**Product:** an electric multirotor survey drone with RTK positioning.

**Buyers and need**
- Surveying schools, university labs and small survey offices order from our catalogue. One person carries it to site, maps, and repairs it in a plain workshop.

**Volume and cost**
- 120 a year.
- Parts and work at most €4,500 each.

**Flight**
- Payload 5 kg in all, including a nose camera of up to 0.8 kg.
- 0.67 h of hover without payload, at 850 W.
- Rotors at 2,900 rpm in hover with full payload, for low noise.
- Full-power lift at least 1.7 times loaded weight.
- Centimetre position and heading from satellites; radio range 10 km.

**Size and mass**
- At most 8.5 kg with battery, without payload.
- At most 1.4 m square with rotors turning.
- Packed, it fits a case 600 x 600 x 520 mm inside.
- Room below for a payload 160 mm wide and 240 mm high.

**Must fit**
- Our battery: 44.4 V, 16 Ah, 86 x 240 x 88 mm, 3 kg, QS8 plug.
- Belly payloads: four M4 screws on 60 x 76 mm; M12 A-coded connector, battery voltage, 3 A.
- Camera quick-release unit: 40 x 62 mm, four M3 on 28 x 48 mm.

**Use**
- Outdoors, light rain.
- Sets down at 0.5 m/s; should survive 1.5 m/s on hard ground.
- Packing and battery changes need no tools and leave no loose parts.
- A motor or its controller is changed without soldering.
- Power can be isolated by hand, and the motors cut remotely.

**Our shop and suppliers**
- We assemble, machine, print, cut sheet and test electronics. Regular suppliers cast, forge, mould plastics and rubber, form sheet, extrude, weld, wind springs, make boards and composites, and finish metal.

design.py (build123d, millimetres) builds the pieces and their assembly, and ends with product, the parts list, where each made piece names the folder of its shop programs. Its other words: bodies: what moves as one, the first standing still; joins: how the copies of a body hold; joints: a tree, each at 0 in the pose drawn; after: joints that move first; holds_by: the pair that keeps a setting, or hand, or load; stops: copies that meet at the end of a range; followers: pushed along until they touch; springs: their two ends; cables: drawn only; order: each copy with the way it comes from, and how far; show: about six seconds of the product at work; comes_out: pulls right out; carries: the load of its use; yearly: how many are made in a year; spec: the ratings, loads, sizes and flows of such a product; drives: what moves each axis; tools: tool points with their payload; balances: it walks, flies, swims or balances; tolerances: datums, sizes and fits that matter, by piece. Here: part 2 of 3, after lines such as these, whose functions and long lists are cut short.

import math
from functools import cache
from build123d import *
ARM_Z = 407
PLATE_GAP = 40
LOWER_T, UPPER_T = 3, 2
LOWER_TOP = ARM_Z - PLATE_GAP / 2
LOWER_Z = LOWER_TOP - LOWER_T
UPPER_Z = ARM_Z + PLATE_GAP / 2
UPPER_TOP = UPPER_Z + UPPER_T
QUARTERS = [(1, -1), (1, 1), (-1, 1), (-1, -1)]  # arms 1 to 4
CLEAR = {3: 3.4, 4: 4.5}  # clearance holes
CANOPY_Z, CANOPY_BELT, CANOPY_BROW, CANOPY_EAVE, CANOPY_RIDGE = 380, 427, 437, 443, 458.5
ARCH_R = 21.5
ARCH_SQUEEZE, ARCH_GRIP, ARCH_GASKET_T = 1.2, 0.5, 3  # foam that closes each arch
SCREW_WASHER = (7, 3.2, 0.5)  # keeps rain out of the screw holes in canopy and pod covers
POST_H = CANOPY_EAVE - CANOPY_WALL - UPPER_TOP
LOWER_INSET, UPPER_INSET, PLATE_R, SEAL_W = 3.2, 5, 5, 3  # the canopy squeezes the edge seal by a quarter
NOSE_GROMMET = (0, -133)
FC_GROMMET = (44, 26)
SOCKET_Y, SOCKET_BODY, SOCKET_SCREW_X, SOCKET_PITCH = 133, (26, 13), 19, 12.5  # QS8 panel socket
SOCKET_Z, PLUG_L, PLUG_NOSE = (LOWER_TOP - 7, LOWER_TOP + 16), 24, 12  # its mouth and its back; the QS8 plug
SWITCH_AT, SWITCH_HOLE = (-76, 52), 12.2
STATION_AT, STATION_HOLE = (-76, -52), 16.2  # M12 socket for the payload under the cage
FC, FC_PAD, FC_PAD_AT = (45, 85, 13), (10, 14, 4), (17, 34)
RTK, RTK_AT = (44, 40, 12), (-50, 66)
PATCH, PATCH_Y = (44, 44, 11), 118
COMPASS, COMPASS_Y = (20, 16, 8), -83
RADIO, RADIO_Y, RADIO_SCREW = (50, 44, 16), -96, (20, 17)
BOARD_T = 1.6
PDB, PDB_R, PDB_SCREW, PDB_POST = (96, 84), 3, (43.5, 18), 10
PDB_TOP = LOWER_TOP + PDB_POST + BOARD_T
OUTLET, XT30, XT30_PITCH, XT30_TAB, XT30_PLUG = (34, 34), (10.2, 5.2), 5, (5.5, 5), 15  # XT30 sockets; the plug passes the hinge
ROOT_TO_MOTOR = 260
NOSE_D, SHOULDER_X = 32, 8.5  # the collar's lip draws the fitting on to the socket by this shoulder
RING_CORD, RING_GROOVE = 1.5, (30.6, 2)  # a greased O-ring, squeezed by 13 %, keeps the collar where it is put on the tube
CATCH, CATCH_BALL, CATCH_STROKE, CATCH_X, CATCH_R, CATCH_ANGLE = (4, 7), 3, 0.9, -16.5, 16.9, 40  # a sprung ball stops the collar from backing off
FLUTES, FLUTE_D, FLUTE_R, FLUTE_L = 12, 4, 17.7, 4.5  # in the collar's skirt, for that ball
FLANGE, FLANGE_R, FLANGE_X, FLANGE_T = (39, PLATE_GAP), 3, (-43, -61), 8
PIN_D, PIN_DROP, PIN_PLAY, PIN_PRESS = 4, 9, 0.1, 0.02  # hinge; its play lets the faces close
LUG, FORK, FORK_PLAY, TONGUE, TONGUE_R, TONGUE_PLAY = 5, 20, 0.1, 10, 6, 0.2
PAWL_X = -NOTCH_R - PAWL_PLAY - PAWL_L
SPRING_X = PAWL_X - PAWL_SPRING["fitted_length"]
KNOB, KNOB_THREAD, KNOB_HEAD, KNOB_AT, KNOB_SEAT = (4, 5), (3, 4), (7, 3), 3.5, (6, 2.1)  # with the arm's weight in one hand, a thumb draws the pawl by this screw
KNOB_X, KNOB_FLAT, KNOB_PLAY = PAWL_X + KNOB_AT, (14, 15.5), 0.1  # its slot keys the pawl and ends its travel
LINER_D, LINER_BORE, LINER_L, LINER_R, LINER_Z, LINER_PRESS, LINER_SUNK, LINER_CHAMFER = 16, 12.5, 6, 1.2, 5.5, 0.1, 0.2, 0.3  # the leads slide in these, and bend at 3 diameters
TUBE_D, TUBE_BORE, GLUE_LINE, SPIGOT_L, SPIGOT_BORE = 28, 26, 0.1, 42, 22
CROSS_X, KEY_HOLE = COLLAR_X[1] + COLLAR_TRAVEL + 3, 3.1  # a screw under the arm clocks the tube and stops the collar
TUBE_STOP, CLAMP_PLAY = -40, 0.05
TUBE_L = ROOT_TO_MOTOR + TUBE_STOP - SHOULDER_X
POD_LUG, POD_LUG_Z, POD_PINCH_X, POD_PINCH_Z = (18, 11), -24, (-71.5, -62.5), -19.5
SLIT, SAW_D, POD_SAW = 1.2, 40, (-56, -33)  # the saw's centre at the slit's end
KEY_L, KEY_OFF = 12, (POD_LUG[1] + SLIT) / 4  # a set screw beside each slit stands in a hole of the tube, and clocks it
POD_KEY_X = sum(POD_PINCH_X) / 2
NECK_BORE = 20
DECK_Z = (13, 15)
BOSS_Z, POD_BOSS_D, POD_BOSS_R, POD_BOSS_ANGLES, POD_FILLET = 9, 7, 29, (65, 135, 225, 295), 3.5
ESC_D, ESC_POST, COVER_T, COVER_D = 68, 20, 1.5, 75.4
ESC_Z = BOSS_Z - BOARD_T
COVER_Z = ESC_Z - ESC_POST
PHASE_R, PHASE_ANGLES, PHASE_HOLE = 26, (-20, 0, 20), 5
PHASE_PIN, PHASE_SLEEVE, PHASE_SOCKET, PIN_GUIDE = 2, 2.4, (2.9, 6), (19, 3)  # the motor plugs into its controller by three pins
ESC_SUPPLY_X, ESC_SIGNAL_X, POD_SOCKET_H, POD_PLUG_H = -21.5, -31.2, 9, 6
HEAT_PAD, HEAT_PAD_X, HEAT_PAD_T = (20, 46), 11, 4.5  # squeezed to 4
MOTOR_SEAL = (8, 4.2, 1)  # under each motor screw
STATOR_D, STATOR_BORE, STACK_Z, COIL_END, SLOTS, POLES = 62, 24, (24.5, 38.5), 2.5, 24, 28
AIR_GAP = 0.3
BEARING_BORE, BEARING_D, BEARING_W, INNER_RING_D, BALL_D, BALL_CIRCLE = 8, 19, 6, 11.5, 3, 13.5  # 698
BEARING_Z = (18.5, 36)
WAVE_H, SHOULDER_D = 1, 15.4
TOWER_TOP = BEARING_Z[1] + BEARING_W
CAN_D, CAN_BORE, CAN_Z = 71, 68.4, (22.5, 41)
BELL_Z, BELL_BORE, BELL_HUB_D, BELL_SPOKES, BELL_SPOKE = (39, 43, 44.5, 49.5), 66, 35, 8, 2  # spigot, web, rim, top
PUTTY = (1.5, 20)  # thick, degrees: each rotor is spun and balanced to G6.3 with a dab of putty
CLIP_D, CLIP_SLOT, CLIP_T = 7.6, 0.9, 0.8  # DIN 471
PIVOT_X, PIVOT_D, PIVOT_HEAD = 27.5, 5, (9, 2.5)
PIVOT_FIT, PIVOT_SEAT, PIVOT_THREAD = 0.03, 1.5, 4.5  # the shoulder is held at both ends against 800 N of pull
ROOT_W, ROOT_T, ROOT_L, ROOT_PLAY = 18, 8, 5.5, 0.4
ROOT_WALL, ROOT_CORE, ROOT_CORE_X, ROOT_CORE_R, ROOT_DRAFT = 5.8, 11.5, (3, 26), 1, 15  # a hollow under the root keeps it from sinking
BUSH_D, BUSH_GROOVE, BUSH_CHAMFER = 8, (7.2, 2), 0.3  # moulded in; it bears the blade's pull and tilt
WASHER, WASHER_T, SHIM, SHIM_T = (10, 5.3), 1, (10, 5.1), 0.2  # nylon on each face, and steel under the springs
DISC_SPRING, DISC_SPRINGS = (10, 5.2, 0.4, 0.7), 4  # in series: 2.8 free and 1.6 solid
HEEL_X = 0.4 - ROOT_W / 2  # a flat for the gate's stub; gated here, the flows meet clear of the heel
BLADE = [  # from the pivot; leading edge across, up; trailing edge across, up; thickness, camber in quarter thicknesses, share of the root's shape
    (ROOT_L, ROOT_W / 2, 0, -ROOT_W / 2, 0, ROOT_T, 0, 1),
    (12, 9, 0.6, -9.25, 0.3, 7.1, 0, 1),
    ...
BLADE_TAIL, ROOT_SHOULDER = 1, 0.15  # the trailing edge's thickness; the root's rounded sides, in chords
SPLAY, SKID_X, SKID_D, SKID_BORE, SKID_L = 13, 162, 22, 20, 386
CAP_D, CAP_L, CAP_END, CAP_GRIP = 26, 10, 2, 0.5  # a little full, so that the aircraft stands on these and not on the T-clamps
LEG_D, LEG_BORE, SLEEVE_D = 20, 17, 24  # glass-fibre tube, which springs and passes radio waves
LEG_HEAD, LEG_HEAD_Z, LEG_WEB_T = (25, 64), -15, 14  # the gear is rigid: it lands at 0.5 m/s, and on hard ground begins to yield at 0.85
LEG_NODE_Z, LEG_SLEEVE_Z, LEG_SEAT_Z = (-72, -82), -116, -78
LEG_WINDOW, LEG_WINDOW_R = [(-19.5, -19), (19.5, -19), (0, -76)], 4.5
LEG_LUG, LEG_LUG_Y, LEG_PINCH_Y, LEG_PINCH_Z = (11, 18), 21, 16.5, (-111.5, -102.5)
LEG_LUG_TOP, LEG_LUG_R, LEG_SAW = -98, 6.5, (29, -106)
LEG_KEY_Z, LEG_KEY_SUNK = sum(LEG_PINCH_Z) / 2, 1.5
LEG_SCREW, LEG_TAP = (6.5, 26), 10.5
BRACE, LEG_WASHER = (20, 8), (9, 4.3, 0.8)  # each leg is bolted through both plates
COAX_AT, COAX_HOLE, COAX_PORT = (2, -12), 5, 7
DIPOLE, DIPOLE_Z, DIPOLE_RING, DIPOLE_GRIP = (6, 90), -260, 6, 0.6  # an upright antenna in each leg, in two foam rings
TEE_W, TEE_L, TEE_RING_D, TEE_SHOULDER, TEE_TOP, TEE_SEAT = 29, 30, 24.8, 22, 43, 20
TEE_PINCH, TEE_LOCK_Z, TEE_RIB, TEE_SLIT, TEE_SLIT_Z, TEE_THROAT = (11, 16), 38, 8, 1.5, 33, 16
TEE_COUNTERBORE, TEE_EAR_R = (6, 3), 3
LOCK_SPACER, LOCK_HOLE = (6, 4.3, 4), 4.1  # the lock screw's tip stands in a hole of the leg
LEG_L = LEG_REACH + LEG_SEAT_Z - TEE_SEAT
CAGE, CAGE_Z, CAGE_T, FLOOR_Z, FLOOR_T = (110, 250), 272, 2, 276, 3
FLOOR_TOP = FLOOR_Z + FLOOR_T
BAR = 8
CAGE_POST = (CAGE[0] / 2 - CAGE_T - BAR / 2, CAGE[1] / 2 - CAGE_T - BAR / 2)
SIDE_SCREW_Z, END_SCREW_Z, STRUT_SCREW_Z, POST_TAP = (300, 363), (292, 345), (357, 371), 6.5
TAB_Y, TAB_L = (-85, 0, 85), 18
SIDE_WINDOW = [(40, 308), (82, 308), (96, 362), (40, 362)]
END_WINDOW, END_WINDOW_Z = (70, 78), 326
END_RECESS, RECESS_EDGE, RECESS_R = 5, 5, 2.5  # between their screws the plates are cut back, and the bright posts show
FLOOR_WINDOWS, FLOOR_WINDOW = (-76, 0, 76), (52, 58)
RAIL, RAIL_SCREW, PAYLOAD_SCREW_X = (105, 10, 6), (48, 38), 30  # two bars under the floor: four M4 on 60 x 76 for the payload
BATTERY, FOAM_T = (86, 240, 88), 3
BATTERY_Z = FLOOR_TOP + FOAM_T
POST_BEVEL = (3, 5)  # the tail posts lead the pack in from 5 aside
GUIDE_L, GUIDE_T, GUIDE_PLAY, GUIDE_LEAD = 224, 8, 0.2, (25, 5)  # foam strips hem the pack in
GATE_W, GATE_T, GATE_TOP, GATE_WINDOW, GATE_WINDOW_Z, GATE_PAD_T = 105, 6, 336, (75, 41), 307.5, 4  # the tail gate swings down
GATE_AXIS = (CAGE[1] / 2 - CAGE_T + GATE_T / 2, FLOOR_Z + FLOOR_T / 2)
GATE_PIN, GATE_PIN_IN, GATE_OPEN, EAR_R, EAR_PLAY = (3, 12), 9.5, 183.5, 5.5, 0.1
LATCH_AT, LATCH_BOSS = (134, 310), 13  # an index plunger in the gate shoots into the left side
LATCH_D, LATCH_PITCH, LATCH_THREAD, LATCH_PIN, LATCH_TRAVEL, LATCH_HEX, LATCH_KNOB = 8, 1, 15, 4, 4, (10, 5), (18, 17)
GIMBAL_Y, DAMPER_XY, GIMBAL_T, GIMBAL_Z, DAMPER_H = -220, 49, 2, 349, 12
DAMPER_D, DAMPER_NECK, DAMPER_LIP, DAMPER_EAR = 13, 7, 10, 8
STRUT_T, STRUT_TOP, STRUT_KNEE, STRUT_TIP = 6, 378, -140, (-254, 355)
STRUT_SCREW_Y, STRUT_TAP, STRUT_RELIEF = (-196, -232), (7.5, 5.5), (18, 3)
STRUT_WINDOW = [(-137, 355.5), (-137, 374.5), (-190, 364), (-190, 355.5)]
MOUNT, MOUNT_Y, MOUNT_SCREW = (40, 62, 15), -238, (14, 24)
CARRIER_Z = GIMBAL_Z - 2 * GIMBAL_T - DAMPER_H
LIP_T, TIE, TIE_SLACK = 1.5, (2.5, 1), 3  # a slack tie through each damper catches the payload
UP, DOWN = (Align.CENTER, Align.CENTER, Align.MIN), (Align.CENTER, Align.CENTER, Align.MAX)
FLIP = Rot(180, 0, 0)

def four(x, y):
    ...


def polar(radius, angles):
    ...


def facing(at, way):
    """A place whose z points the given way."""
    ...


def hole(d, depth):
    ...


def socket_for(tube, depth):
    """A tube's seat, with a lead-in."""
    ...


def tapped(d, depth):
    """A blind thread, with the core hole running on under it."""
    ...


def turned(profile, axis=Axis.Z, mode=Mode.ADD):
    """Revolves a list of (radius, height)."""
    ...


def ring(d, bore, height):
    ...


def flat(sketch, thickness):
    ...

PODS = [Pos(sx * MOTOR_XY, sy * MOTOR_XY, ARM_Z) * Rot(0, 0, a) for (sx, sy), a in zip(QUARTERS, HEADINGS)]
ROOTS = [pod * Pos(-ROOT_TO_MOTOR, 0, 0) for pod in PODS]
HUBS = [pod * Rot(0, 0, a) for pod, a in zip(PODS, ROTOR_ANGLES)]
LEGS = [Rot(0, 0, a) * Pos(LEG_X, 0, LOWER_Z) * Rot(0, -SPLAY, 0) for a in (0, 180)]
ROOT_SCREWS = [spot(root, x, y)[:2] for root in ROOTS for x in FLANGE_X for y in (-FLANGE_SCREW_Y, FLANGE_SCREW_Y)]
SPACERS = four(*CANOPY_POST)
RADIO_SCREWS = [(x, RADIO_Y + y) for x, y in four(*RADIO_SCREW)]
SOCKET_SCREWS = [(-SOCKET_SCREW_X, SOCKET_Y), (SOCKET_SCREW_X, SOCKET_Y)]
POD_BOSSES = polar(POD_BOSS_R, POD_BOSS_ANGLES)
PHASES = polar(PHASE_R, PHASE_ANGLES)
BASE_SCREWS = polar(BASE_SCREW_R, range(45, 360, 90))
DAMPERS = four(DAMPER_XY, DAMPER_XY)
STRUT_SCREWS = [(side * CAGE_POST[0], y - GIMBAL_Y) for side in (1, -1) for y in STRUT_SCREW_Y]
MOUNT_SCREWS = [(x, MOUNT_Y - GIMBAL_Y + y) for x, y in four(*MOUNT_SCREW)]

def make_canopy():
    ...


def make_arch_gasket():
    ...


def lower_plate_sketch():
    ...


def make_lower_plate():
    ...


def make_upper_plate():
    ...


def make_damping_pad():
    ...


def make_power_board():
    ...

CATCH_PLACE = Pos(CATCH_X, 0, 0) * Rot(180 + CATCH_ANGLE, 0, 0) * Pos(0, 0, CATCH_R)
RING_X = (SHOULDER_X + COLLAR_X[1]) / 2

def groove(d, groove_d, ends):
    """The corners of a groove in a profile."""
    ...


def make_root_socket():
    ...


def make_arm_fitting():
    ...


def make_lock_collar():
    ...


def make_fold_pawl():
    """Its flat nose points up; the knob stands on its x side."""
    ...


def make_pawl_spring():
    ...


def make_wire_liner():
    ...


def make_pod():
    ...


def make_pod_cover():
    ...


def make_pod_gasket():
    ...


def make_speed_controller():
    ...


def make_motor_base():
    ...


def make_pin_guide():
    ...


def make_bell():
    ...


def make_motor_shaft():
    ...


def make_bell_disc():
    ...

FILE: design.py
def aerofoil(row, hand):
    """Back and face of one blade section, each from the leading to the trailing edge. The root's shape fades into the wing's."""
    x, lead_y, lead_z, trail_y, trail_z, thick, camber, blunt = row
    tail = BLADE_TAIL / 2 / thick
    wing = [(0, 0, 0), (0, 0.33, 0.04), (0.27, 0.54, 0.26), (0.64, 0.34, 0.27), (0.96, tail, 0.05), (1, tail, 0), (1, 0, 0)]  # chord, half thickness, rise
    root = [(0, 0, 0), (0, 0.5, 0), (2 * ROOT_SHOULDER, 0.5, 0.26), (0.5, 0.5, 0.27), (1 - 2 * ROOT_SHOULDER, 0.5, 0.2), (1, 0.5, 0), (1, 0, 0)]
    shape, sides = [Vector(w) * (1 - blunt) + Vector(r) * blunt for w, r in zip(wing, root)], []
    for side in (1, -1):  # a chain of curves, tangent half way between their poles
        nose, *poles, end = [Vector(x, hand * (lead_y + (trail_y - lead_y) * f), lead_z + (trail_z - lead_z) * f + (rise * camber + side * half) * thick) for f, half, rise in shape]
        joints = [nose, *[(a + b) / 2 for a, b in zip(poles, poles[1:])], end]
        sides.append([Edge.make_bezier(*points) for points in zip(joints, poles, joints[1:])])
    return sides


def blade_bush_profile():
    r, half = BUSH_D / 2, ROOT_T / 2
    return [(r, -half), *groove(BUSH_D, BUSH_GROOVE[0], (-BUSH_GROOVE[1] / 2, BUSH_GROOVE[1] / 2)), (r, half)]


def make_blade_bush():
    bore, half, lead = (PIVOT_D + PIVOT_FIT) / 2, ROOT_T / 2, BUSH_CHAMFER
    with BuildPart() as bush:
        turned([*blade_bush_profile(), (bore + lead, half), (bore, half - lead), (bore, lead - half), (bore + lead, -half)])
    return bush.part


def blade_root():
    """With the bush's room still filled. It ends in the blade's first section, so that the neck has no step."""
    r, half = ROOT_W / 2, ROOT_T / 2
    land = r - ROOT_SHOULDER * ROOT_W
    with BuildPart() as root:
        with BuildSketch(Plane.YZ) as side:
            with BuildLine():
                Polyline((land, half), (0, half), (0, -half), (land, -half))
                for way in (1, -1):
                    Bezier((land, way * half), (r, way * half), (r, 0))
            make_face()
        revolve(axis=Axis.Z, revolution_arc=180)
        extrude(Plane.YZ * side.sketch_local, ROOT_L)
        extrude(Plane.YZ * Rot(0, 0, 180) * side.sketch_local, ROOT_L)
        split(bisect_by=Plane.YZ.offset(HEEL_X))
    return root.part


def root_core():
    """The hollow wraps round the washer's seat, and runs out where the neck's underside rises."""
    floor, seat, deep = ROOT_T / 2 - ROOT_WALL, WASHER[0] / 2, ROOT_T - ROOT_WALL + 1
    lean = deep * math.tan(math.radians(ROOT_DRAFT))
    with BuildPart() as core:
        with BuildSketch(Plane.YZ.offset(ROOT_CORE_X[0])) as trough:
            with Locations((0, floor)):
                Trapezoid(ROOT_CORE + 2 * lean, deep, 90 - ROOT_DRAFT, align=(Align.CENTER, Align.MAX))
            fillet(trough.vertices().group_by(Axis.Y)[-1], ROOT_CORE_R)
        extrude(amount=ROOT_CORE_X[1] - ROOT_CORE_X[0])
        with BuildSketch(Plane.XZ) as boss:
            Polygon((0, floor - deep), (seat, floor - deep), (seat + lean, floor), (ROOT_W, floor), (ROOT_W, 0), (0, 0), align=None)
            fillet(boss.vertices().sort_by_distance((seat + lean, floor))[0], ROOT_CORE_R)
        revolve(axis=Axis.Z, mode=Mode.SUBTRACT)
    return core.part


def blade(hand):
    root, core = blade_root(), root_core()
    sections = [Face(Wire(sum(aerofoil(row, hand), []))) for row in BLADE]
    with BuildPart() as part:
        loft(sections)
        add(root)
        add(core, mode=Mode.SUBTRACT)
        turned([(0, -ROOT_T / 2), *blade_bush_profile(), (0, ROOT_T / 2)], mode=Mode.SUBTRACT)
    return part.part


def make_clockwise_blade():
    return blade(-1)


def make_anticlockwise_blade():
    return blade(1)


# ---- Landing gear
LEG_UP = (math.sin(math.radians(SPLAY)), 0, math.cos(math.radians(SPLAY)))  # the body's z, seen from the leg


def leg_socket_outline():
    with BuildSketch() as outline:
        side = [(LEG_HEAD[0] / 2, LEG_NODE_Z[1]), (LEG_HEAD[0] / 2, LEG_NODE_Z[0]), (LEG_HEAD[1] / 2, LEG_HEAD_Z), (LEG_HEAD[1] / 2, LEG_HEAD[0] / 2)]
        Polygon(*side, *[(-y, z) for y, z in side[::-1]], align=None)
        fillet(outline.vertices().group_by(Axis.Y)[1], 10)
    return outline.sketch


def leg_window_sketch():
    with BuildSketch() as window:
        Polygon(*LEG_WINDOW[::-1], align=None)
        fillet(window.vertices(), LEG_WINDOW_R)
    return window.sketch


def leg_sleeve_sketch():
    with BuildSketch() as sleeve:
        Circle(SLEEVE_D / 2)
        Rectangle(LEG_LUG[0], LEG_LUG_Y, align=(Align.CENTER, Align.MIN))
        fillet(sleeve.vertices().filter_by(lambda v: 1 < v.Y < SLEEVE_D / 2), 4.5)
    return sleeve.sketch


def leg_lug_relief():
    """Seen from the side: the lug ends below the node."""
    with BuildSketch() as relief:
        with Locations((LEG_HEAD[0] / 2, LEG_LUG_TOP)):
            RectangleRounded(LEG_HEAD[0], LEG_HEAD[0], LEG_LUG_R, align=(Align.MIN, Align.MIN))
    return relief.sketch


def make_leg_socket():
    with BuildPart() as socket:
        extrude(Plane.YZ * leg_socket_outline(), LEG_HEAD[0] / 2, both=True)
        split(bisect_by=Plane((0, 0, 0), z_dir=LEG_UP), keep=Keep.BOTTOM)
        with Locations(*[(side * (LEG_WEB_T + LEG_HEAD[0]) / 2, 0, LEG_HEAD_Z) for side in (1, -1)]):
            Box(LEG_HEAD[0], LEG_HEAD[1], LEG_HEAD_Z - LEG_NODE_Z[0], align=DOWN, mode=Mode.SUBTRACT)
        extrude(Plane.YZ * leg_window_sketch(), LEG_HEAD[0], both=True, mode=Mode.SUBTRACT)
        extrude(Pos(0, 0, LEG_SLEEVE_Z) * leg_sleeve_sketch(), LEG_NODE_Z[1] - LEG_SLEEVE_Z)
        extrude(Plane.YZ * leg_lug_relief(), LEG_HEAD[0], both=True, mode=Mode.SUBTRACT)
        with Locations(facing((0, 0, LEG_SLEEVE_Z), (0, 0, -1))):
            socket_for(LEG_D, LEG_SEAT_Z - LEG_SLEEVE_Z)
            hole(COAX_HOLE, sum(LEG_WINDOW[k][1] for k in (0, 2)) / 2 - LEG_SLEEVE_Z)
        with BuildSketch(Plane.YZ):
            with Locations((LEG_SAW[0], LEG_SAW[1] - SAW_D / 2)):
                SlotCenterToCenter(SAW_D, SAW_D, rotation=90)
        extrude(amount=SLIT / 2, both=True, mode=Mode.SUBTRACT)
        with Locations(*[facing((LEG_LUG[0] / 2, LEG_PINCH_Y, z), (1, 0, 0)) for z in LEG_PINCH_Z]):
            hole(3, LEG_LUG[0])
            hole(CLEAR[3], LEG_LUG[0] / 2)
        with Locations(facing((-KEY_OFF, LEG_LUG_Y, LEG_KEY_Z), (0, 1, 0))):
            hole(3, LEG_LUG_Y)
        with Locations(Rot(0, SPLAY, 0)):
            with Locations(*four(*LEG_SCREW)):
                tapped(4, LEG_TAP)
            with Locations(COAX_AT):
                hole(COAX_HOLE, LEG_WINDOW_R - LEG_WINDOW[0][1])
    return socket.part


def make_leg_brace():
    with BuildPart() as brace:
        Box(*BRACE, PLATE_GAP, align=UP)
        with Locations((-LEG_SCREW[0], 0, PLATE_GAP), (LEG_SCREW[0], 0, PLATE_GAP)):
            hole(CLEAR[4], PLATE_GAP)
    return brace.part


def antenna_ring_sketch():
    with BuildSketch() as holder:
        Circle(LEG_BORE / 2 + DIPOLE_GRIP)
        Circle(DIPOLE[0] / 2 - DIPOLE_GRIP, mode=Mode.SUBTRACT)
    return holder.sketch


def make_antenna_ring():
    return flat(antenna_ring_sketch(), DIPOLE_RING)


def tee_sketch():
    """The T-clamp seen along the skid."""
    with BuildSketch() as tee:
        with BuildLine():
            low, high = polar(TEE_RING_D / 2, (-170, -10))
            Polyline(high, (TEE_W / 2, 10), (TEE_W / 2, TEE_SHOULDER), (-TEE_W / 2, TEE_SHOULDER), (-TEE_W / 2, 10), low)
            ThreePointArc(low, (0, -TEE_RING_D / 2), high)
        make_face()
    return tee.sketch


def tee_sleeve_sketch():
    with BuildSketch() as sleeve:
        Circle(SLEEVE_D / 2)
        Rectangle(TEE_W / 2, TEE_RIB, align=(Align.MAX, Align.CENTER))  # rib for the lock screw
        fillet(sleeve.vertices().filter_by(lambda v: -SLEEVE_D / 2 < v.X < -1), 3.5)
    return sleeve.sketch


def make_t_clamp():
    with BuildPart() as tee:
        extrude(Plane.XZ * tee_sketch(), TEE_L / 2, both=True)
        fillet(tee.edges().group_by(Axis.Z)[-1].filter_by(Axis.X), TEE_EAR_R)
        extrude(Pos(0, 0, TEE_SHOULDER) * tee_sleeve_sketch(), TEE_TOP - TEE_SHOULDER)
        with Locations(*[facing((0, end * TEE_L / 2, 0), (0, end, 0)) for end in (1, -1)]):
            socket_for(SKID_D, TEE_L)
        with Locations((0, 0, TEE_TOP)):
            socket_for(LEG_D, TEE_TOP - TEE_SEAT)
            hole(TEE_THROAT, TEE_TOP)
        with BuildSketch(Plane.XZ):
            with Locations((0, TEE_SLIT_Z / 2)):
                SlotOverall(TEE_SLIT_Z, TEE_SLIT, rotation=90)
        extrude(amount=TEE_L / 2, both=True, mode=Mode.SUBTRACT)
        with Locations(*[facing((-TEE_W / 2, side * TEE_PINCH[0], TEE_PINCH[1]), (-1, 0, 0)) for side in (1, -1)]):
            hole(3, TEE_W)
            hole(CLEAR[3], TEE_W / 2)
            hole(*TEE_COUNTERBORE)
        with Locations(facing((-TEE_W / 2, 0, TEE_LOCK_Z), (-1, 0, 0))):
            hole(4, TEE_W / 2)
    return tee.part


def make_skid_cap():
    with BuildPart() as cap:
        Cylinder(CAP_D / 2, CAP_L, align=UP)
        fillet(cap.edges().sort_by(Axis.Z)[0], 1.5)
        with Locations((0, 0, CAP_L)):
            hole(SKID_D - CAP_GRIP, CAP_L - CAP_END)
    return cap.part


# ---- Cage
def recess(edge, deep, low, high):
    """In a plate's upright edge."""
    with Locations((edge, (low + high) / 2)):
        RectangleRounded(2 * deep, high - low - 2 * RECESS_EDGE, RECESS_R, mode=Mode.SUBTRACT)


def cage_side_sketch(latch=False):
    """x along the body, y up from the floor of the room."""
    ears = [(GATE_AXIS, GATE_PIN[0]), (LATCH_AT, LATCH_PIN)][:1 + latch]
    tail = CAGE[1] / 2 - CAGE_T
    with BuildSketch() as window:
        Polygon(*SIDE_WINDOW, align=None)
        fillet(window.vertices(), PLATE_R)
        mirror(about=Plane.YZ)
    with BuildSketch() as side:
        with Locations((0, (CAGE_Z + LOWER_Z) / 2)):
            RectangleRounded(2 * tail, LOWER_Z - CAGE_Z, 2)
        for (y, z), pin in ears:  # for the gate's pin and for its latch
            with Locations((y - 2 * EAR_R, z)):
                SlotCenterToCenter(4 * EAR_R, 2 * EAR_R)
            with Locations((y, z)):
                Circle((pin + EAR_PLAY) / 2, mode=Mode.SUBTRACT)
        fillet(side.vertices().filter_by(lambda v: abs(v.X - tail) < 0.01 and GATE_AXIS[1] < v.Y < GATE_TOP), 2)
        add(window.sketch, mode=Mode.SUBTRACT)
        recess(tail, BAR, LATCH_AT[1] + EAR_R if latch else SIDE_SCREW_Z[0], SIDE_SCREW_Z[1])
        with Locations(*[(y, FLOOR_Z + FLOOR_T / 2) for y in TAB_Y]):
            SlotCenterToCenter(TAB_L, FLOOR_T + 0.1, mode=Mode.SUBTRACT)
        with Locations(*[(end * CAGE_POST[1], z) for end in (1, -1) for z in SIDE_SCREW_Z]):
            Circle(CLEAR[3] / 2, mode=Mode.SUBTRACT)
    return side.sketch


def cage_end_sketch():
    with BuildSketch() as end:
        with Locations((0, (CAGE_Z + LOWER_Z - 0.5) / 2)):
            RectangleRounded(CAGE[0] - 2 * CAGE_T, LOWER_Z - 0.5 - CAGE_Z, 2)
        with Locations((0, END_WINDOW_Z)):
            RectangleRounded(*END_WINDOW, PLATE_R, mode=Mode.SUBTRACT)
        for side in (1, -1):
            recess(side * (CAGE[0] / 2 - CAGE_T), END_RECESS, *END_SCREW_Z)
        with Locations(*[(side * CAGE_POST[0], z) for side in (1, -1) for z in END_SCREW_Z + STRUT_SCREW_Z]):
            Circle(CLEAR[3] / 2, mode=Mode.SUBTRACT)
    return end.sketch


def cage_floor_sketch():
    wide = CAGE[0] - 2 * CAGE_T - 0.2
    with BuildSketch() as floor:
        RectangleRounded(wide, CAGE[1] - 2 * CAGE_T - 0.2, 1)
        with Locations(*[(0, y) for y in TAB_Y]):
            Rectangle(CAGE[0], TAB_L - 3)
        with Locations(*[(side * wide / 2, y + end * (TAB_L - 3 + 3.2) / 2) for side in (1, -1) for y in TAB_Y for end in (1, -1)]):
            Circle(3.2 / 2, mode=Mode.SUBTRACT)  # cutter reliefs beside the tabs
        with Locations(*[(0, y) for y in FLOOR_WINDOWS]):
            RectangleRounded(*FLOOR_WINDOW, PLATE_R, mode=Mode.SUBTRACT)
        with Locations(*four(*CAGE_POST), *four(*RAIL_SCREW)):
            Circle(CLEAR[3] / 2, mode=Mode.SUBTRACT)
    return floor.sketch


def make_cage_side():
    return flat(cage_side_sketch(), CAGE_T)


def make_latch_side():
    return flat(cage_side_sketch(latch=True), CAGE_T)


def make_cage_end():
    return flat(cage_end_sketch(), CAGE_T)


def make_cage_floor():
    return flat(cage_floor_sketch(), FLOOR_T)


def post_section(bevel):
    """A bevel looks toward the pack's way in."""
    half = BAR / 2
    corner = [(bevel[0] - half, half), (-half, half - bevel[1])] if bevel else [(-half, half)]
    return [(half, -half), (half, half), *corner, (-half, -half)]


def post(bevel=None):
    length = LOWER_Z - FLOOR_TOP
    with BuildPart() as bar:
        with BuildSketch():
            Polygon(*post_section(bevel), align=None)
        extrude(amount=length)
        with Locations(Pos(0, 0, length), FLIP):
            tapped(3, POST_TAP)
        with Locations(*[facing((BAR / 2, 0, z - FLOOR_TOP), (1, 0, 0)) for z in SIDE_SCREW_Z]):
            hole(3, BAR)
    return bar.part


def make_cage_post():
    bar = post()
    with BuildPart() as front:
        add(bar)
        for d, heights in ((3, END_SCREW_Z), (CLEAR[3], STRUT_SCREW_Z)):
            with Locations(*[facing((0, BAR / 2, z - FLOOR_TOP), (0, 1, 0)) for z in heights]):
                hole(d, BAR)
    return front.part


def make_tail_post():
    return post(POST_BEVEL)


def make_payload_bar():
    with BuildPart() as bar:
        Box(*RAIL, align=DOWN)
        for d, x in ((3, RAIL_SCREW[0]), (4, PAYLOAD_SCREW_X)):
            with Locations((-x, 0), (x, 0)):
                hole(d, RAIL[2])
    return bar.part


def gate_window_sketch():
    with BuildSketch(Plane.XZ) as window:
        with Locations((0, GATE_WINDOW_Z - GATE_AXIS[1])):
            RectangleRounded(*GATE_WINDOW, PLATE_R)
    return window.sketch


LATCH_PLACE = facing((LATCH_THREAD - GATE_W / 2, LATCH_AT[0] - GATE_AXIS[0], LATCH_AT[1] - GATE_AXIS[1]), (1, 0, 0))


def make_tail_gate():
    """About its hinge, which runs along x."""
    with BuildPart() as gate:
        with BuildSketch(Plane.YZ):
            Circle(GATE_T / 2)
            Rectangle(GATE_T, GATE_TOP - GATE_AXIS[1], align=(Align.CENTER, Align.MIN))
        extrude(amount=GATE_W / 2, both=True)
        extrude(gate_window_sketch(), GATE_T, both=True, mode=Mode.SUBTRACT)
        with Locations((LATCH_PLACE.position.X, 0, LATCH_PLACE.position.Z)):
            Box(LATCH_THREAD, LATCH_PLACE.position.Y + LATCH_BOSS / 2, LATCH_BOSS, align=(Align.MAX, Align.MIN, Align.CENTER))
        with Locations(LATCH_PLACE):
            hole(LATCH_D, LATCH_THREAD)
        with Locations(*[facing((side * GATE_W / 2, 0, 0), (side, 0, 0)) for side in (1, -1)]):
            hole(GATE_PIN[0] - PIN_PRESS, GATE_PIN_IN)
    return gate.part


def foam_frame(width, length, border):
    with BuildSketch() as frame:
        RectangleRounded(width, length, 2)
        RectangleRounded(width - 2 * border[0], length - 2 * border[1], PLATE_R, mode=Mode.SUBTRACT)
    return frame.sketch


def floor_pad_sketch():
    return foam_frame(BATTERY[0] - 4, BATTERY[1] - 4, (14, 12))


def end_pad_sketch():
    return foam_frame(BATTERY[0], BATTERY[2], ((BATTERY[0] - END_WINDOW[0]) / 2, (BATTERY[2] - END_WINDOW[1]) / 2))


def gate_pad_sketch():
    with BuildSketch() as pad:
        with Locations((0, (BATTERY_Z + GATE_TOP) / 2 - GATE_WINDOW_Z)):
            RectangleRounded(BATTERY[0], GATE_TOP - BATTERY_Z, 2)
        RectangleRounded(*GATE_WINDOW, PLATE_R, mode=Mode.SUBTRACT)
    return pad.sketch


def guide_sketch(gap):
    """Its back lies along x, and it tapers toward the tail."""
    end, deep = GUIDE_L / 2, gap - GUIDE_PLAY
    with BuildSketch() as strip:
        Polygon((-end, 0), (end, 0), (end, deep - GUIDE_LEAD[1]), (end - GUIDE_LEAD[0], deep), (-end, deep), align=None)
    return strip.sketch


def side_guide_sketch():
    return guide_sketch((CAGE[0] - BATTERY[0]) / 2 - CAGE_T)


def top_guide_sketch():
    return guide_sketch(LOWER_Z - BATTERY_Z - BATTERY[2])


def make_side_guide():
    return flat(side_guide_sketch(), GUIDE_T)


def make_top_guide():
    return flat(top_guide_sketch(), GUIDE_T)


def make_gate_pad():
    return flat(gate_pad_sketch(), GATE_PAD_T)


def make_floor_pad():
    return flat(floor_pad_sketch(), FOAM_T)


def make_end_pad():
    return flat(end_pad_sketch(), FOAM_T)


# ---- Gimbal bracket
def strut_sketch():
    """x along the body, y up."""
    back = -CAGE[1] / 2
    with BuildSketch() as strut:
        Polygon((back, GIMBAL_Z), (back, STRUT_TOP), (STRUT_KNEE, STRUT_TOP), STRUT_TIP, (STRUT_TIP[0], GIMBAL_Z), align=None)
        fillet(strut.vertices().filter_by(lambda v: v.X < back - 1 and v.Y > GIMBAL_Z + 1), 4)
        with Locations((GIMBAL_Y + DAMPER_XY, GIMBAL_Z + STRUT_RELIEF[1] - 4.5)):
            SlotOverall(STRUT_RELIEF[0], 9, mode=Mode.SUBTRACT)  # over the rear damper
    return strut.sketch


def strut_window_sketch():
    with BuildSketch() as window:
        Polygon(*STRUT_WINDOW, align=None)
        fillet(window.vertices(), 3.5)
    return window.sketch


def make_gimbal_strut():
    with BuildPart() as strut:
        extrude(strut_sketch(), STRUT_T / 2, both=True)
        extrude(strut_window_sketch(), STRUT_T, both=True, mode=Mode.SUBTRACT)
        with Locations(*[facing((-CAGE[1] / 2, z, 0), (1, 0, 0)) for z in STRUT_SCREW_Z]):
            tapped(3, STRUT_TAP[0])
        with Locations(*[facing((y, GIMBAL_Z, 0), (0, -1, 0)) for y in STRUT_SCREW_Y]):
            tapped(3, STRUT_TAP[1])
    return strut.part


def damper_plate(waist_x, waist_y):
    """A plate with an ear for each damper, drawn in between the ears."""
    with BuildSketch() as plate:
        RectangleRounded(2 * (DAMPER_XY + DAMPER_EAR), 2 * (DAMPER_XY + DAMPER_EAR), DAMPER_EAR)
        for turn, waist in ((0, waist_x), (180, waist_x), (90, waist_y), (270, waist_y)):
            if waist:
                edge, mouth = DAMPER_XY + DAMPER_EAR, DAMPER_XY - DAMPER_EAR
                with Locations(Rot(0, 0, turn)):
                    Polygon((edge, -mouth), (edge, mouth), (edge - waist, mouth - waist), (edge - waist, waist - mouth), align=None, mode=Mode.SUBTRACT)
        fillet(plate.vertices().filter_by(lambda v: min(abs(v.X), abs(v.Y)) < DAMPER_XY - 1), PLATE_R)
        with Locations(*DAMPERS):
            Circle(DAMPER_NECK / 2, mode=Mode.SUBTRACT)
    return plate.sketch


def gimbal_plate_sketch():
    with BuildSketch() as plate:
        add(damper_plate(0, 12))
        with Locations(*STRUT_SCREWS):
            Circle(CLEAR[3] / 2, mode=Mode.SUBTRACT)
    return plate.sketch


def gimbal_carrier_sketch():
    with BuildSketch() as plate:
        add(damper_plate(20, 10))
        with Locations((0, 26)):
            RectangleRounded(32, 18, PLATE_R, mode=Mode.SUBTRACT)
        with Locations((0, MOUNT_Y - GIMBAL_Y)):
            RectangleRounded(24, 32, PLATE_R, mode=Mode.SUBTRACT)
        with Locations(*MOUNT_SCREWS):
            Circle(CLEAR[3] / 2, mode=Mode.SUBTRACT)
    return plate.sketch


def make_gimbal_plate():
    return flat(gimbal_plate_sketch(), GIMBAL_T)


def make_gimbal_carrier():
    return flat(gimbal_carrier_sketch(), GIMBAL_T)


# ---- Bought parts
GROMMETS = {"nose": (12, 8, 14, LOWER_T, 1.5), "deck": (16, 12, 19, UPPER_T, 1.5), "lead": (PHASE_HOLE, PHASE_PIN, 7, 2, 1)}  # hole, bore, flange, panel, flange height


def hex_socket(top, across, depth):
    with BuildSketch(Plane.XY.offset(top)) as key:
        RegularPolygon(across / 2, 6, major_radius=False)
    extrude(key.sketch, -depth, mode=Mode.SUBTRACT)


@cache
def make_cap_screw(d, length):
    head, key = {3: (5.5, 2.5), 4: (7, 3)}[d]
    with BuildPart() as screw:
        turned([(0, -length), (0.38 * d, -length), (d / 2, 0.12 * d - length), (d / 2, 0), (head / 2, 0), (head / 2, 0.9 * d), (head / 2 - 0.1 * d, d), (0, d)])
        hex_socket(d, key, 0.55 * d)
    return screw.part


@cache
def make_button_screw(d, length):
    head, key = 1.9 * d, {3: 2, 4: 2.5}[d]
    with BuildPart() as screw:
        with BuildSketch(Plane.XZ):
            with BuildLine():
                Polyline((0.42 * d, 0.55 * d), (0, 0.55 * d), (0, -length), (0.38 * d, -length), (d / 2, 0.12 * d - length), (d / 2, 0), (head / 2, 0), (head / 2, 0.08 * d))
                RadiusArc((0.42 * d, 0.55 * d), (head / 2, 0.08 * d), 1.2 * d)
            make_face()
        revolve(axis=Axis.Z)
        hex_socket(0.55 * d, key, 0.35 * d)
    return screw.part


def make_shoulder_screw(shoulder, threaded, head):
    """Each is a diameter and a length; the shoulder seats on z = 0."""
    (r, length), (core, reach), (rim, high) = [(d / 2, long) for d, long in (shoulder, threaded, head)]
    with BuildPart() as screw:
        turned([(0, -reach), (core - 0.4, -reach), (core, 0.4 - reach), (core, 0), (r, 0), (r, length), (rim, length), (rim, length + high - 0.4), (rim - 0.4, length + high), (0, length + high)])
        hex_socket(length + high, r, 2)
    return screw.part

def make_disc_spring():
    """At its free height, about its middle."""
    outer, bore, thick, free = DISC_SPRING
    with BuildPart() as spring:
        turned([(outer / 2, -free / 2), (outer / 2, thick - free / 2), (bore / 2, free / 2), (bore / 2, free / 2 - thick)])
    return spring.part


def make_set_screw():
    with BuildPart() as screw:
        turned([(0, -KEY_L), (1.15, -KEY_L), (1.5, 0.35 - KEY_L), (1.5, 0), (0, 0)])
        hex_socket(0, 1.5, 2)
    return screw.part


def make_latch_body():
    with BuildPart() as body:
        Cylinder(LATCH_D / 2, LATCH_THREAD, align=DOWN)
        chamfer(body.edges().group_by(Axis.Z)[0], 0.6 * LATCH_PITCH)
        with BuildSketch():
            RegularPolygon(LATCH_HEX[0] / 2, 6, major_radius=False)
        extrude(amount=LATCH_HEX[1])
        Cylinder(LATCH_PIN / 2 + 0.03, 4 * LATCH_THREAD, mode=Mode.SUBTRACT)
    return body.part


def make_latch_plunger():
    low, r, high = LATCH_HEX[1] + 0.3, LATCH_KNOB[0] / 2, LATCH_KNOB[1]
    with BuildPart() as plunger:
        with Locations((0, 0, low + 1)):
            Cylinder(LATCH_PIN / 2, LATCH_THREAD + LATCH_TRAVEL + low + 1, align=DOWN)
        chamfer(plunger.edges().group_by(Axis.Z)[0], 0.3)
        with BuildSketch(Plane.XZ):
            with BuildLine():
                neck = Spline((0.62 * r, low), (0.94 * r, low + 0.55 * high), tangents=((-0.1, 1), (1, 0.9)))
                rim = ThreePointArc(neck @ 1, (r, low + 0.65 * high), (0.93 * r, low + 0.76 * high))
                crown = Spline(rim @ 1, (0, low + high), tangents=((-0.6, 0.5), (-1, 0)))
                Polyline(crown @ 1, (0, low), neck @ 0)
            make_face()
        revolve(axis=Axis.Z)
    return plunger.part


CATCH_BALL_Z = FLUTE_R - CATCH_R - CATCH_BALL / 2


def make_catch_body():
    r, bore = CATCH[0] / 2, CATCH_BALL / 2 + 0.03
    with BuildPart() as body:
        turned([(0, -CATCH[1]), (r - 0.3, -CATCH[1]), (r, 0.3 - CATCH[1]), (r, -0.2), (r - 0.2, 0), (bore - 0.1, 0), (bore, -0.3), (bore, 1 - CATCH[1]), (0, 1 - CATCH[1])])
    return body.part


def make_catch_ball():
    with BuildPart() as ball:
        with Locations((0, 0, CATCH_BALL_Z)):
            Sphere(CATCH_BALL / 2)
    return ball.part


def make_standoff(length, stud):
    with BuildPart() as standoff:
        with BuildSketch():
            RegularPolygon(5.5 / 2, 6, major_radius=False)
        extrude(amount=length)
        if stud:
            Cylinder(1.5, stud, align=DOWN)
        with Locations((0, 0, length)):
            hole(3, 6 if stud else length)
    return standoff.part


def make_arm_tube():
    """Along x, from the fitting's shoulder."""
    with BuildPart() as tube:
        turned([(TUBE_BORE / 2, 0), (TUBE_D / 2, 0), (TUBE_D / 2, TUBE_L), (TUBE_BORE / 2, TUBE_L)], Axis.X)
        with Locations(*[Pos(x - SHOULDER_X, y, -TUBE_D / 2) * FLIP for x, y in ((CROSS_X, 0), (ROOT_TO_MOTOR + POD_KEY_X, KEY_OFF))]):
            hole(KEY_HOLE, TUBE_D / 2)
    return tube.part


def make_leg_tube():
    with BuildPart() as tube:
        add(ring(LEG_D, LEG_BORE, LEG_L))
        with Locations(facing((-LEG_D / 2, 0, TEE_LOCK_Z - TEE_SEAT), (-1, 0, 0))):
            hole(LOCK_HOLE, LEG_D / 2)
        with Locations(facing((-KEY_OFF, LEG_D / 2, LEG_L + LEG_KEY_Z - LEG_SEAT_Z), (0, 1, 0))):
            hole(KEY_HOLE, LEG_D / 2)
    return tube.part


def make_dipole():
    with BuildPart() as dipole:
        Cylinder(DIPOLE[0] / 2, DIPOLE[1], align=UP)
        fillet(dipole.edges().filter_by(GeomType.CIRCLE), 1)
    return dipole.part


def make_dowel(d, length):
    with BuildPart() as pin:
        Cylinder(d / 2, length, align=UP)
        chamfer(pin.edges(), 0.1 * d)
    return pin.part


def make_o_ring(bore, cord):
    with BuildPart() as seal:
        Torus((bore + cord) / 2, cord / 2)
    return seal.part


def make_grommet(kind):
    seat, bore, flange, panel, lip = GROMMETS[kind]
    with BuildPart() as grommet:
        with Locations((0, 0, lip / 2), (0, 0, -panel - lip / 2)):
            Cylinder(flange / 2, lip)
        fillet(grommet.edges().filter_by(GeomType.CIRCLE), 0.4 * lip)
        Cylinder(seat / 2, panel, align=DOWN)
        Cylinder(bore / 2, 4 * (panel + lip), mode=Mode.SUBTRACT)
    return grommet.part


def make_wire_bush():
    r = NECK_BORE / 2
    with BuildPart() as bush:
        turned([(r - 0.8, -5), (r + 0.15, -5), (r + 0.15, 0), (r + 1.5, 0), (r + 1.5, 1.2), (r - 0.5, 1.2), (r - 1.25, 0.5), (r - 1.25, -4.5)])
    return bush.part


def make_edge_seal(axis):
    """The tape on the lower plate's edge, from one arch gasket to the next."""
    edge = Face(lower_plate_sketch().face().outer_wire())
    with BuildSketch() as tape:
        offset(edge, SEAL_W)
        add(edge, mode=Mode.SUBTRACT)
        with Locations(*[Pos(0, 0, -ARM_Z) * root * Pos(FLANGE_X[0], 0, 0) for root in ROOTS]):
            Rectangle(3 * FLANGE_T, 2 * (ARCH_R + ARCH_SQUEEZE), mode=Mode.SUBTRACT)
    return flat(tape.faces().sort_by(axis)[-1], LOWER_T)


def make_bearing_inner_ring():
    with BuildPart() as race:
        add(ring(INNER_RING_D, BEARING_BORE, BEARING_W))
        with Locations((0, 0, BEARING_W / 2)):
            Torus(BALL_CIRCLE / 2, BALL_D / 2 + 0.03, mode=Mode.SUBTRACT)
    return race.part


def make_bearing_outer_ring():
    with BuildPart() as race:
        add(ring(BEARING_D, INNER_RING_D + 0.1, BEARING_W))
        with Locations((0, 0, BEARING_W / 2)):
            Torus(BALL_CIRCLE / 2, BALL_D / 2)  # the row of balls
    return race.part


def make_wave_washer():
    def wave(radius, sheet=0.25):
        rise = (WAVE_H - sheet) / 2
        return Edge.make_spline([(x, y, rise + rise * math.cos(3 * math.atan2(y, x))) for x, y in polar(radius, range(0, 360, 10))], periodic=True)

    with BuildPart() as washer:
        extrude(Face.make_surface_from_curves(wave(15.3 / 2), wave(18.6 / 2)), amount=0.25, dir=(0, 0, 1))
    return washer.part


def make_circlip():
    inner = CLIP_D / 2
    with BuildSketch() as clip:
        with Locations((0, 0.3)):
            Circle(inner + 1.2)
        with Locations((-2.1, -0.6 * inner), (2.1, -0.6 * inner)):
            Rectangle(2.4, inner + 3.2, align=(Align.CENTER, Align.MAX))
        Circle(inner + 3.2, mode=Mode.INTERSECT)
        Circle(inner, mode=Mode.SUBTRACT)
        Rectangle(1.8, 3 * inner, align=(Align.CENTER, Align.MAX), mode=Mode.SUBTRACT)
        with Locations((-2.1, -5.4), (2.1, -5.4)):
            Circle(0.6, mode=Mode.SUBTRACT)
    return flat(clip.sketch, CLIP_T)


def make_stator():
    stack = STACK_Z[1] - STACK_Z[0]
    with BuildPart() as stator:
        with BuildSketch():
            Circle(STATOR_D / 2)
            Circle(STATOR_D / 2 - 1.2, mode=Mode.SUBTRACT)
            with PolarLocations(STATOR_D / 2, SLOTS, 180 / SLOTS):
                Rectangle(4, 1.6, mode=Mode.SUBTRACT)
            Circle(20)
            Circle(STATOR_BORE / 2, mode=Mode.SUBTRACT)
        extrude(amount=stack)
        with BuildSketch(Plane.XY.offset(-COIL_END)):  # one coil on each tooth
            with PolarLocations(24.7, SLOTS):
                Trapezoid(6.6, 10.4, 84, rotation=90)
        extrude(amount=stack + 2 * COIL_END)
        for d, end in ((PHASE_SLEEVE, BOSS_Z + 1), (PHASE_PIN, BOSS_Z - PHASE_SOCKET[1])):  # sleeved pins, one to a phase
            with Locations(*PHASES):
                Cylinder(d / 2, STACK_Z[0] - end, align=DOWN)
        fillet(stator.edges().group_by(Axis.Z)[0], 0.4 * PHASE_PIN)
    return stator.part


def make_magnet_ring():
    with BuildPart() as rotor:
        with BuildSketch():
            Circle(CAN_D / 2)
            Circle(CAN_BORE / 2, mode=Mode.SUBTRACT)
        extrude(amount=CAN_Z[1] - CAN_Z[0])
        with BuildSketch(Plane.XY.offset(STACK_Z[0] - CAN_Z[0])):
            with PolarLocations(STATOR_D / 2 + AIR_GAP, POLES):
                Rectangle((CAN_BORE - STATOR_D) / 2, 5.6, align=(Align.MIN, Align.CENTER))
        extrude(amount=STACK_Z[1] - STACK_Z[0])
    return rotor.part


def make_putty():
    with BuildPart() as putty:
        with BuildSketch(Plane.XZ):
            with Locations((CAN_BORE / 2, 0)):
                Rectangle(PUTTY[0], STACK_Z[0] - CAN_Z[0] - 0.2, align=(Align.MAX, Align.MIN))
        revolve(axis=Axis.Z, revolution_arc=PUTTY[1])
    return putty.part


def make_heat_pad():
    with BuildSketch() as pad:
        with Locations((HEAT_PAD_X, 0)):
            RectangleRounded(*HEAT_PAD, 2)
        with Locations(*BASE_SCREWS):
            Circle(4.2, mode=Mode.SUBTRACT)
    return flat(pad.sketch, HEAT_PAD_T)


def make_damper():
    with BuildPart() as damper:
        Sphere(DAMPER_D / 2)
        Cylinder(DAMPER_NECK / 2, DAMPER_H + 2 * GIMBAL_T)
        with Locations(*[(0, 0, side * z) for side in (1, -1) for z in ((DAMPER_H - LIP_T) / 2, (DAMPER_H + LIP_T) / 2 + GIMBAL_T)]):
            Cylinder(DAMPER_LIP / 2, LIP_T)
        Cylinder(2, 2 * DAMPER_H, mode=Mode.SUBTRACT)
    return damper.part


def make_safety_tie():
    """Through the damper and round the ears of both plates; it hangs from z = 0."""
    (wide, thick), high = TIE, GIMBAL_Z - CARRIER_Z + 2 * LIP_T + TIE_SLACK
    with BuildPart() as tie:
        with BuildSketch(Plane.XZ):
            with Locations(((DAMPER_EAR + thick) / 2, -high / 2)):
                RectangleRounded(DAMPER_EAR + 2 * thick, high + 2 * thick, 2 * thick)
                RectangleRounded(DAMPER_EAR, high, thick, mode=Mode.SUBTRACT)
        extrude(amount=wide / 2, both=True)
        with Locations((DAMPER_EAR / 2, 0, -high)):  # its ratchet head
            Box(4, 4.5, 3.5, align=DOWN)
    return tie.part


def make_module(size, screws=(), radius=4):
    with BuildPart() as module:
        with BuildSketch():
            RectangleRounded(*size[:2], radius)
        extrude(amount=size[2])
        chamfer(module.edges().group_by(Axis.Z)[-1], 1)
        if screws:
            with Locations(*[facing((x, y, 0), (0, 0, -1)) for x, y in screws]):
                hole(3, 7)
    return module.part


def make_quick_release():
    with BuildPart() as mount:
        with BuildSketch():
            RectangleRounded(*MOUNT[:2], 2)
        extrude(amount=-MOUNT[2])
        with Locations(*four(*MOUNT_SCREW)):
            hole(3, 6)
        with Locations((0, 0, -MOUNT[2])):  # the gimbal's bayonet seat
            Cylinder(16, 3, align=UP, mode=Mode.SUBTRACT)
            Cylinder(13, 8, align=UP, mode=Mode.SUBTRACT)
        with Locations((0, -MOUNT[1] / 2, -6)):  # release catch
            Box(16, 6, 4)
    return mount.part


def make_battery():
    with BuildPart() as battery:
        Box(*BATTERY, align=UP)
        fillet(battery.edges().filter_by(Axis.Y), 4)
    return battery.part


def make_battery_socket():
    with BuildPart() as socket:
        with BuildSketch():
            SlotCenterToCenter(2 * SOCKET_SCREW_X, SOCKET_BODY[1] + 2)
        extrude(amount=6)
        mouth = Plane.XY.offset(SOCKET_Z[0] - LOWER_TOP)
        with BuildSketch(mouth):
            RectangleRounded(*SOCKET_BODY, 2)
        extrude(amount=SOCKET_Z[1] - SOCKET_Z[0])
        with BuildSketch(mouth):
            RectangleRounded(SOCKET_BODY[0] - 2, SOCKET_BODY[1] - 2, 1)
        extrude(amount=PLUG_NOSE + 0.5, mode=Mode.SUBTRACT)
        with Locations((-SOCKET_SCREW_X, 0, 6), (SOCKET_SCREW_X, 0, 6)):
            hole(3, 6)
    return socket.part


def make_battery_plug():
    with BuildPart() as plug:
        with BuildSketch():
            RectangleRounded(*SOCKET_BODY, 2)
        extrude(amount=-PLUG_L)
        with BuildSketch():
            RectangleRounded(SOCKET_BODY[0] - 2, SOCKET_BODY[1] - 2 + 0.02, 1)  # the contacts' grip
        extrude(amount=PLUG_NOSE)
    return plug.part


def xt30_nose(wall=0.7):
    with BuildSketch() as nose:
        Rectangle(XT30[0] - 2 * wall, XT30[1] - 2 * wall)
        chamfer(nose.vertices().group_by(Axis.X)[0], 1.2)  # the key
    return nose.sketch


def make_arm_socket():
    with BuildPart() as socket:
        Box(XT30[0], 6, XT30[1], align=(Align.CENTER, Align.MAX, Align.CENTER))
        extrude(Plane.XZ * xt30_nose(), 6, dir=(0, 1, 0))
    return socket.part


def make_arm_plug():
    with BuildPart() as plug:
        Box(XT30[0], XT30_PLUG, XT30[1], align=(Align.CENTER, Align.MIN, Align.CENTER))
        extrude(Plane.XZ * xt30_nose(0.71), 6.2, dir=(0, 1, 0), mode=Mode.SUBTRACT)
    return plug.part


def make_pod_socket():
    with BuildPart() as socket:
        Box(*XT30, POD_SOCKET_H, align=UP)
        extrude(Pos(0, 0, POD_SOCKET_H) * xt30_nose(0.71), -6.2, mode=Mode.SUBTRACT)
    return socket.part


def make_pod_plug():
    """Its leads leave at the side."""
    with BuildPart() as plug:
        Box(*XT30, POD_PLUG_H, align=UP)
        extrude(xt30_nose(), -6)
    return plug.part


def make_station_socket():
    with BuildPart() as socket:
        turned([(0, -19), (3.5, -19), (3.5, -15), (8, -15), (8, 0), (10, 0), (10, 3.6), (9.6, 4), (6, 4), (6, -5), (4.2, -5), (4.2, 3.5), (0, 3.5)])
        with Locations(*[(x, y, 3.5) for x, y in [(0, 0), *four(1.95, 1.95)]]):
            hole(1.1, 8)
        with Locations((0, 4.2, 3.5)):  # the key
            Box(0.9, 0.7, 8.5, align=DOWN, mode=Mode.SUBTRACT)
    return socket.part


def make_switch_body():
    with BuildPart() as body:
        turned([(0, -18), (5, -18), (5, -12), (6, -12), (6, 0), (7, 0), (7, 0.7), (6.2, 1.5), (4.6, 1.5), (4.6, -2.5), (0, -2.5)])
    return body.part


def make_switch_button():
    with BuildPart() as button:
        with Locations((0, 0, -1)):
            Cylinder(4.5, 2.8, align=UP)
        fillet(button.edges().sort_by(Axis.Z)[-1], 0.25)
    return button.part


def make_panel_nut(d, across):
    with BuildSketch() as nut:
        RegularPolygon(across / 2, 6, major_radius=False)
        Circle(d / 2, mode=Mode.SUBTRACT)
    return flat(nut.sketch, 3)


def copies(piece, places):
    return [place * piece for place in places]


def level(points, z, turn=Location()):
    return [Pos(x, y, z) * turn for x, y in points]


def each(frames, *places):
    return [frame * place for frame in frames for place in places]


ALONG_ARM, ALONG_BODY, ACROSS_BODY = Rot(0, 90, 0), Plane.YZ.location, Plane.XZ.location
OUTLETS = [Pos(sx * OUTLET[0], sy * PDB[1] / 2, PDB_TOP + XT30[1] / 2) * Rot(0, 0, 90 - 90 * sy) for sx, sy in QUARTERS]
GIMBAL = [Pos(0, GIMBAL_Y, 0)]
BOTH_WAYS = [Pos(0, 0, LOWER_Z) * Rot(0, 0, a) for a in (0, 180)]
SWITCH = Pos(*SWITCH_AT, LOWER_Z) * FLIP
GATE = Pos(0, *GATE_AXIS)
POD_SOCKET = Pos(ESC_SUPPLY_X, 0, ESC_Z) * Rot(0, 0, 90) * FLIP

if __name__ == "__main__":
    assembly = Compound(children=[
        Pos(0, 0, LOWER_Z) * make_lower_plate(),  # Lower plate-1
        Pos(0, 0, UPPER_Z) * make_upper_plate(),  # Upper plate-1
        Location() * make_canopy(),  # Canopy-1
        *copies(make_root_socket(), ROOTS),  # Root socket
        *copies(ring(6, 3, PLATE_GAP), level(SPACERS, LOWER_TOP)),  # Plate spacer
        *copies(make_standoff(POST_H, 6), level(SPACERS, UPPER_TOP)),  # Canopy post with locking patch
        *copies(make_button_screw(3, 8), level(ROOT_SCREWS + SPACERS + RADIO_SCREWS + SOCKET_SCREWS + four(*PDB_SCREW), LOWER_Z, FLIP)),  # Lower screw with thread lock
        *copies(make_button_screw(3, 8), level(ROOT_SCREWS, UPPER_TOP)),  # Upper screw with thread lock
        *copies(ring(*SCREW_WASHER), level(SPACERS, CANOPY_EAVE)),  # Canopy washer
        *copies(make_button_screw(3, 6), level(SPACERS, CANOPY_EAVE + SCREW_WASHER[2])),  # Canopy screw with locking patch
        *copies(make_standoff(PDB_POST, 0), level(four(*PDB_SCREW), LOWER_TOP)),  # Board post
        Pos(0, 0, PDB_TOP - BOARD_T) * make_power_board(),  # Power board-1
        *copies(make_button_screw(3, 6), level(four(*PDB_SCREW), PDB_TOP)),  # Board screw with thread lock
        *copies(make_arm_socket(), OUTLETS),  # Arm socket
        *copies(make_arm_plug(), OUTLETS),  # Arm plug
        Pos(0, SOCKET_Y, LOWER_TOP) * make_battery_socket(),  # Battery socket-1
        Pos(0, SOCKET_Y, SOCKET_Z[0]) * make_battery_plug(),  # Battery plug-1
        SWITCH * make_switch_body(),  # Arming switch-1
        SWITCH * make_switch_button(),  # Arming button-1
        Pos(*SWITCH_AT, LOWER_TOP) * make_panel_nut(12, 14),  # Switch nut-1
        Pos(*STATION_AT, LOWER_Z) * FLIP * make_station_socket(),  # Payload socket-1
        Pos(*STATION_AT, LOWER_TOP) * make_panel_nut(16, 19),  # Socket nut-1
        Pos(0, RADIO_Y, LOWER_TOP) * make_module(RADIO, four(*RADIO_SCREW)),  # Radio-1
        *copies(make_damping_pad(), level(four(*FC_PAD_AT), UPPER_TOP)),  # Damping pad
        Pos(0, 0, UPPER_TOP + FC_PAD[2]) * make_module(FC),  # Flight controller-1
        Pos(*RTK_AT, UPPER_TOP) * make_module(RTK),  # RTK receiver-1
        Pos(0, COMPASS_Y, UPPER_TOP) * make_module(COMPASS, radius=2),  # Compass-1
        *copies(make_module(PATCH, radius=12), level([(0, -PATCH_Y), (0, PATCH_Y)], UPPER_TOP)),  # GNSS antenna
        *copies(make_grommet("deck"), level(four(*FC_GROMMET), UPPER_TOP)),  # Deck grommet
        Pos(*NOSE_GROMMET, LOWER_TOP) * make_grommet("nose"),  # Nose grommet-1
        *copies(make_edge_seal(Axis.Y), BOTH_WAYS),  # End seal
        *copies(make_edge_seal(Axis.X), BOTH_WAYS),  # Side seal
        *copies(make_arch_gasket(), each(ROOTS, Pos(FLANGE_X[0] + FLANGE_T / 2, 0, 0) * ALONG_BODY)),  # Arch gasket
        *copies(make_wire_liner(), each(ROOTS, *[facing((way * LINER_SUNK, 0, LINER_Z), (way, 0, 0)) for way in (-1, 1)])),  # Wire liner
        *copies(make_pawl_spring(), each(ROOTS, Pos(SPRING_X, 0, -PIN_DROP) * ALONG_ARM)),  # Pawl spring
        *copies(make_fold_pawl(), each(ROOTS, Pos(PAWL_X, 0, -PIN_DROP) * ALONG_ARM)),  # Fold pawl
        *copies(make_shoulder_screw(KNOB, KNOB_THREAD, KNOB_HEAD), each(ROOTS, Pos(KNOB_X, 0, -PIN_DROP - KNOB_SEAT[1]) * FLIP)),  # Pawl knob with thread lock
        *copies(make_catch_body(), each(ROOTS, CATCH_PLACE)),  # Collar catch
        *copies(make_catch_ball(), each(ROOTS, CATCH_PLACE)),  # Catch ball
        *copies(make_dowel(PIN_D, FORK), each(ROOTS, facing((0, -FORK / 2, -PIN_DROP), (0, 1, 0)))),  # Hinge pin
        *copies(make_arm_fitting(), ROOTS),  # Arm fitting
        *copies(make_lock_collar(), ROOTS),  # Lock collar
        *copies(make_o_ring(TUBE_D, RING_CORD), each(ROOTS, Pos(RING_X, 0, 0) * ALONG_ARM)),  # Collar O-ring
        *copies(make_arm_tube(), each(ROOTS, Pos(SHOULDER_X, 0, 0))),  # Arm tube
        *copies(make_button_screw(3, 4), each(ROOTS, Pos(CROSS_X, 0, -TUBE_D / 2) * FLIP)),  # Cross screw with thread lock
        *copies(make_pod(), PODS),  # Pod
        *copies(make_wire_bush(), each(PODS, facing((TUBE_STOP, 0, 0), (-1, 0, 0)))),  # Wire bush
        *copies(make_grommet("lead"), each(PODS, *level(PHASES, DECK_Z[1]))),  # Lead grommet
        *copies(make_cap_screw(3, 10), each(PODS, *[facing((x, -POD_LUG[1] / 2, POD_PINCH_Z), (0, -1, 0)) for x in POD_PINCH_X])),  # Pod pinch screw with thread lock
        *copies(make_set_screw(), each(PODS, Pos(POD_KEY_X, KEY_OFF, POD_LUG_Z) * FLIP) + each(LEGS, facing((-KEY_OFF, LEG_LUG_Y - LEG_KEY_SUNK, LEG_KEY_Z), (0, 1, 0)))),  # Key screw with thread lock
        *copies(make_heat_pad(), each(PODS, Pos(0, 0, BOSS_Z))),  # Thermal pad
        *copies(make_speed_controller(), each(PODS, Pos(0, 0, BOSS_Z) * FLIP)),  # Speed controller
        *copies(ring(PHASE_SOCKET[0], PHASE_PIN, PHASE_SOCKET[1]), each(PODS, *level(PHASES, BOSS_Z - PHASE_SOCKET[1]))),  # Phase socket
        *copies(make_pod_socket(), each(PODS, POD_SOCKET)),  # Pod socket
        *copies(make_pod_plug(), each(PODS, POD_SOCKET * Pos(0, 0, POD_SOCKET_H))),  # Pod plug
        *copies(make_standoff(ESC_POST, 6), each(PODS, *level(POD_BOSSES, ESC_Z, FLIP))),  # Pod standoff with locking patch
        *copies(make_pod_gasket(), each(PODS, Pos(0, 0, COVER_Z))),  # Pod gasket
        *copies(make_pod_cover(), each(PODS, Pos(0, 0, COVER_Z - COVER_T))),  # Pod cover
        *copies(ring(*SCREW_WASHER), each(PODS, *level(POD_BOSSES, COVER_Z - COVER_T, FLIP))),  # Cover washer
        *copies(make_button_screw(3, 6), each(PODS, *level(POD_BOSSES, COVER_Z - COVER_T - SCREW_WASHER[2], FLIP))),  # Cover screw with locking patch
        *copies(make_motor_base(), PODS),  # Motor base
        *copies(make_pin_guide(), each(PODS, Pos(0, 0, DECK_Z[1] + GROMMETS["lead"][4]))),  # Pin guide
        *copies(ring(*MOTOR_SEAL), each(PODS, *level(BASE_SCREWS, DECK_Z[0], FLIP))),  # Sealing ring
        *copies(make_button_screw(4, 10), each(PODS, *level(BASE_SCREWS, DECK_Z[0] - MOTOR_SEAL[2], FLIP))),  # Motor screw with thread lock
        *copies(make_stator(), each(PODS, Pos(0, 0, STACK_Z[0]))),  # Stator
        *copies(make_bearing_outer_ring(), each(PODS, *[Pos(0, 0, z) for z in BEARING_Z])),  # Bearing outer ring
        *copies(make_bearing_inner_ring(), each(PODS, *[Pos(0, 0, z) for z in BEARING_Z])),  # Bearing inner ring
        *copies(make_wave_washer(), each(PODS, Pos(0, 0, BEARING_Z[1] - WAVE_H))),  # Wave washer
        *copies(make_motor_shaft(), HUBS),  # Motor shaft
        *copies(ring(11, BEARING_BORE + 0.1, BELL_Z[1] - TOWER_TOP), each(HUBS, Pos(0, 0, TOWER_TOP))),  # Shim ring
        *copies(make_circlip(), each(HUBS, Pos(0, 0, BEARING_Z[0] - CLIP_T))),  # Circlip
        *copies(make_magnet_ring(), each(HUBS, Pos(0, 0, CAN_Z[0]))),  # Magnet ring
        *copies(make_putty(), each(HUBS, Pos(0, 0, CAN_Z[0]))),  # Balance putty
        *copies(make_bell(), HUBS),  # Bell
        *copies(make_bell_disc(), each(HUBS, Pos(0, 0, BELL_Z[3]))),  # Bell disc
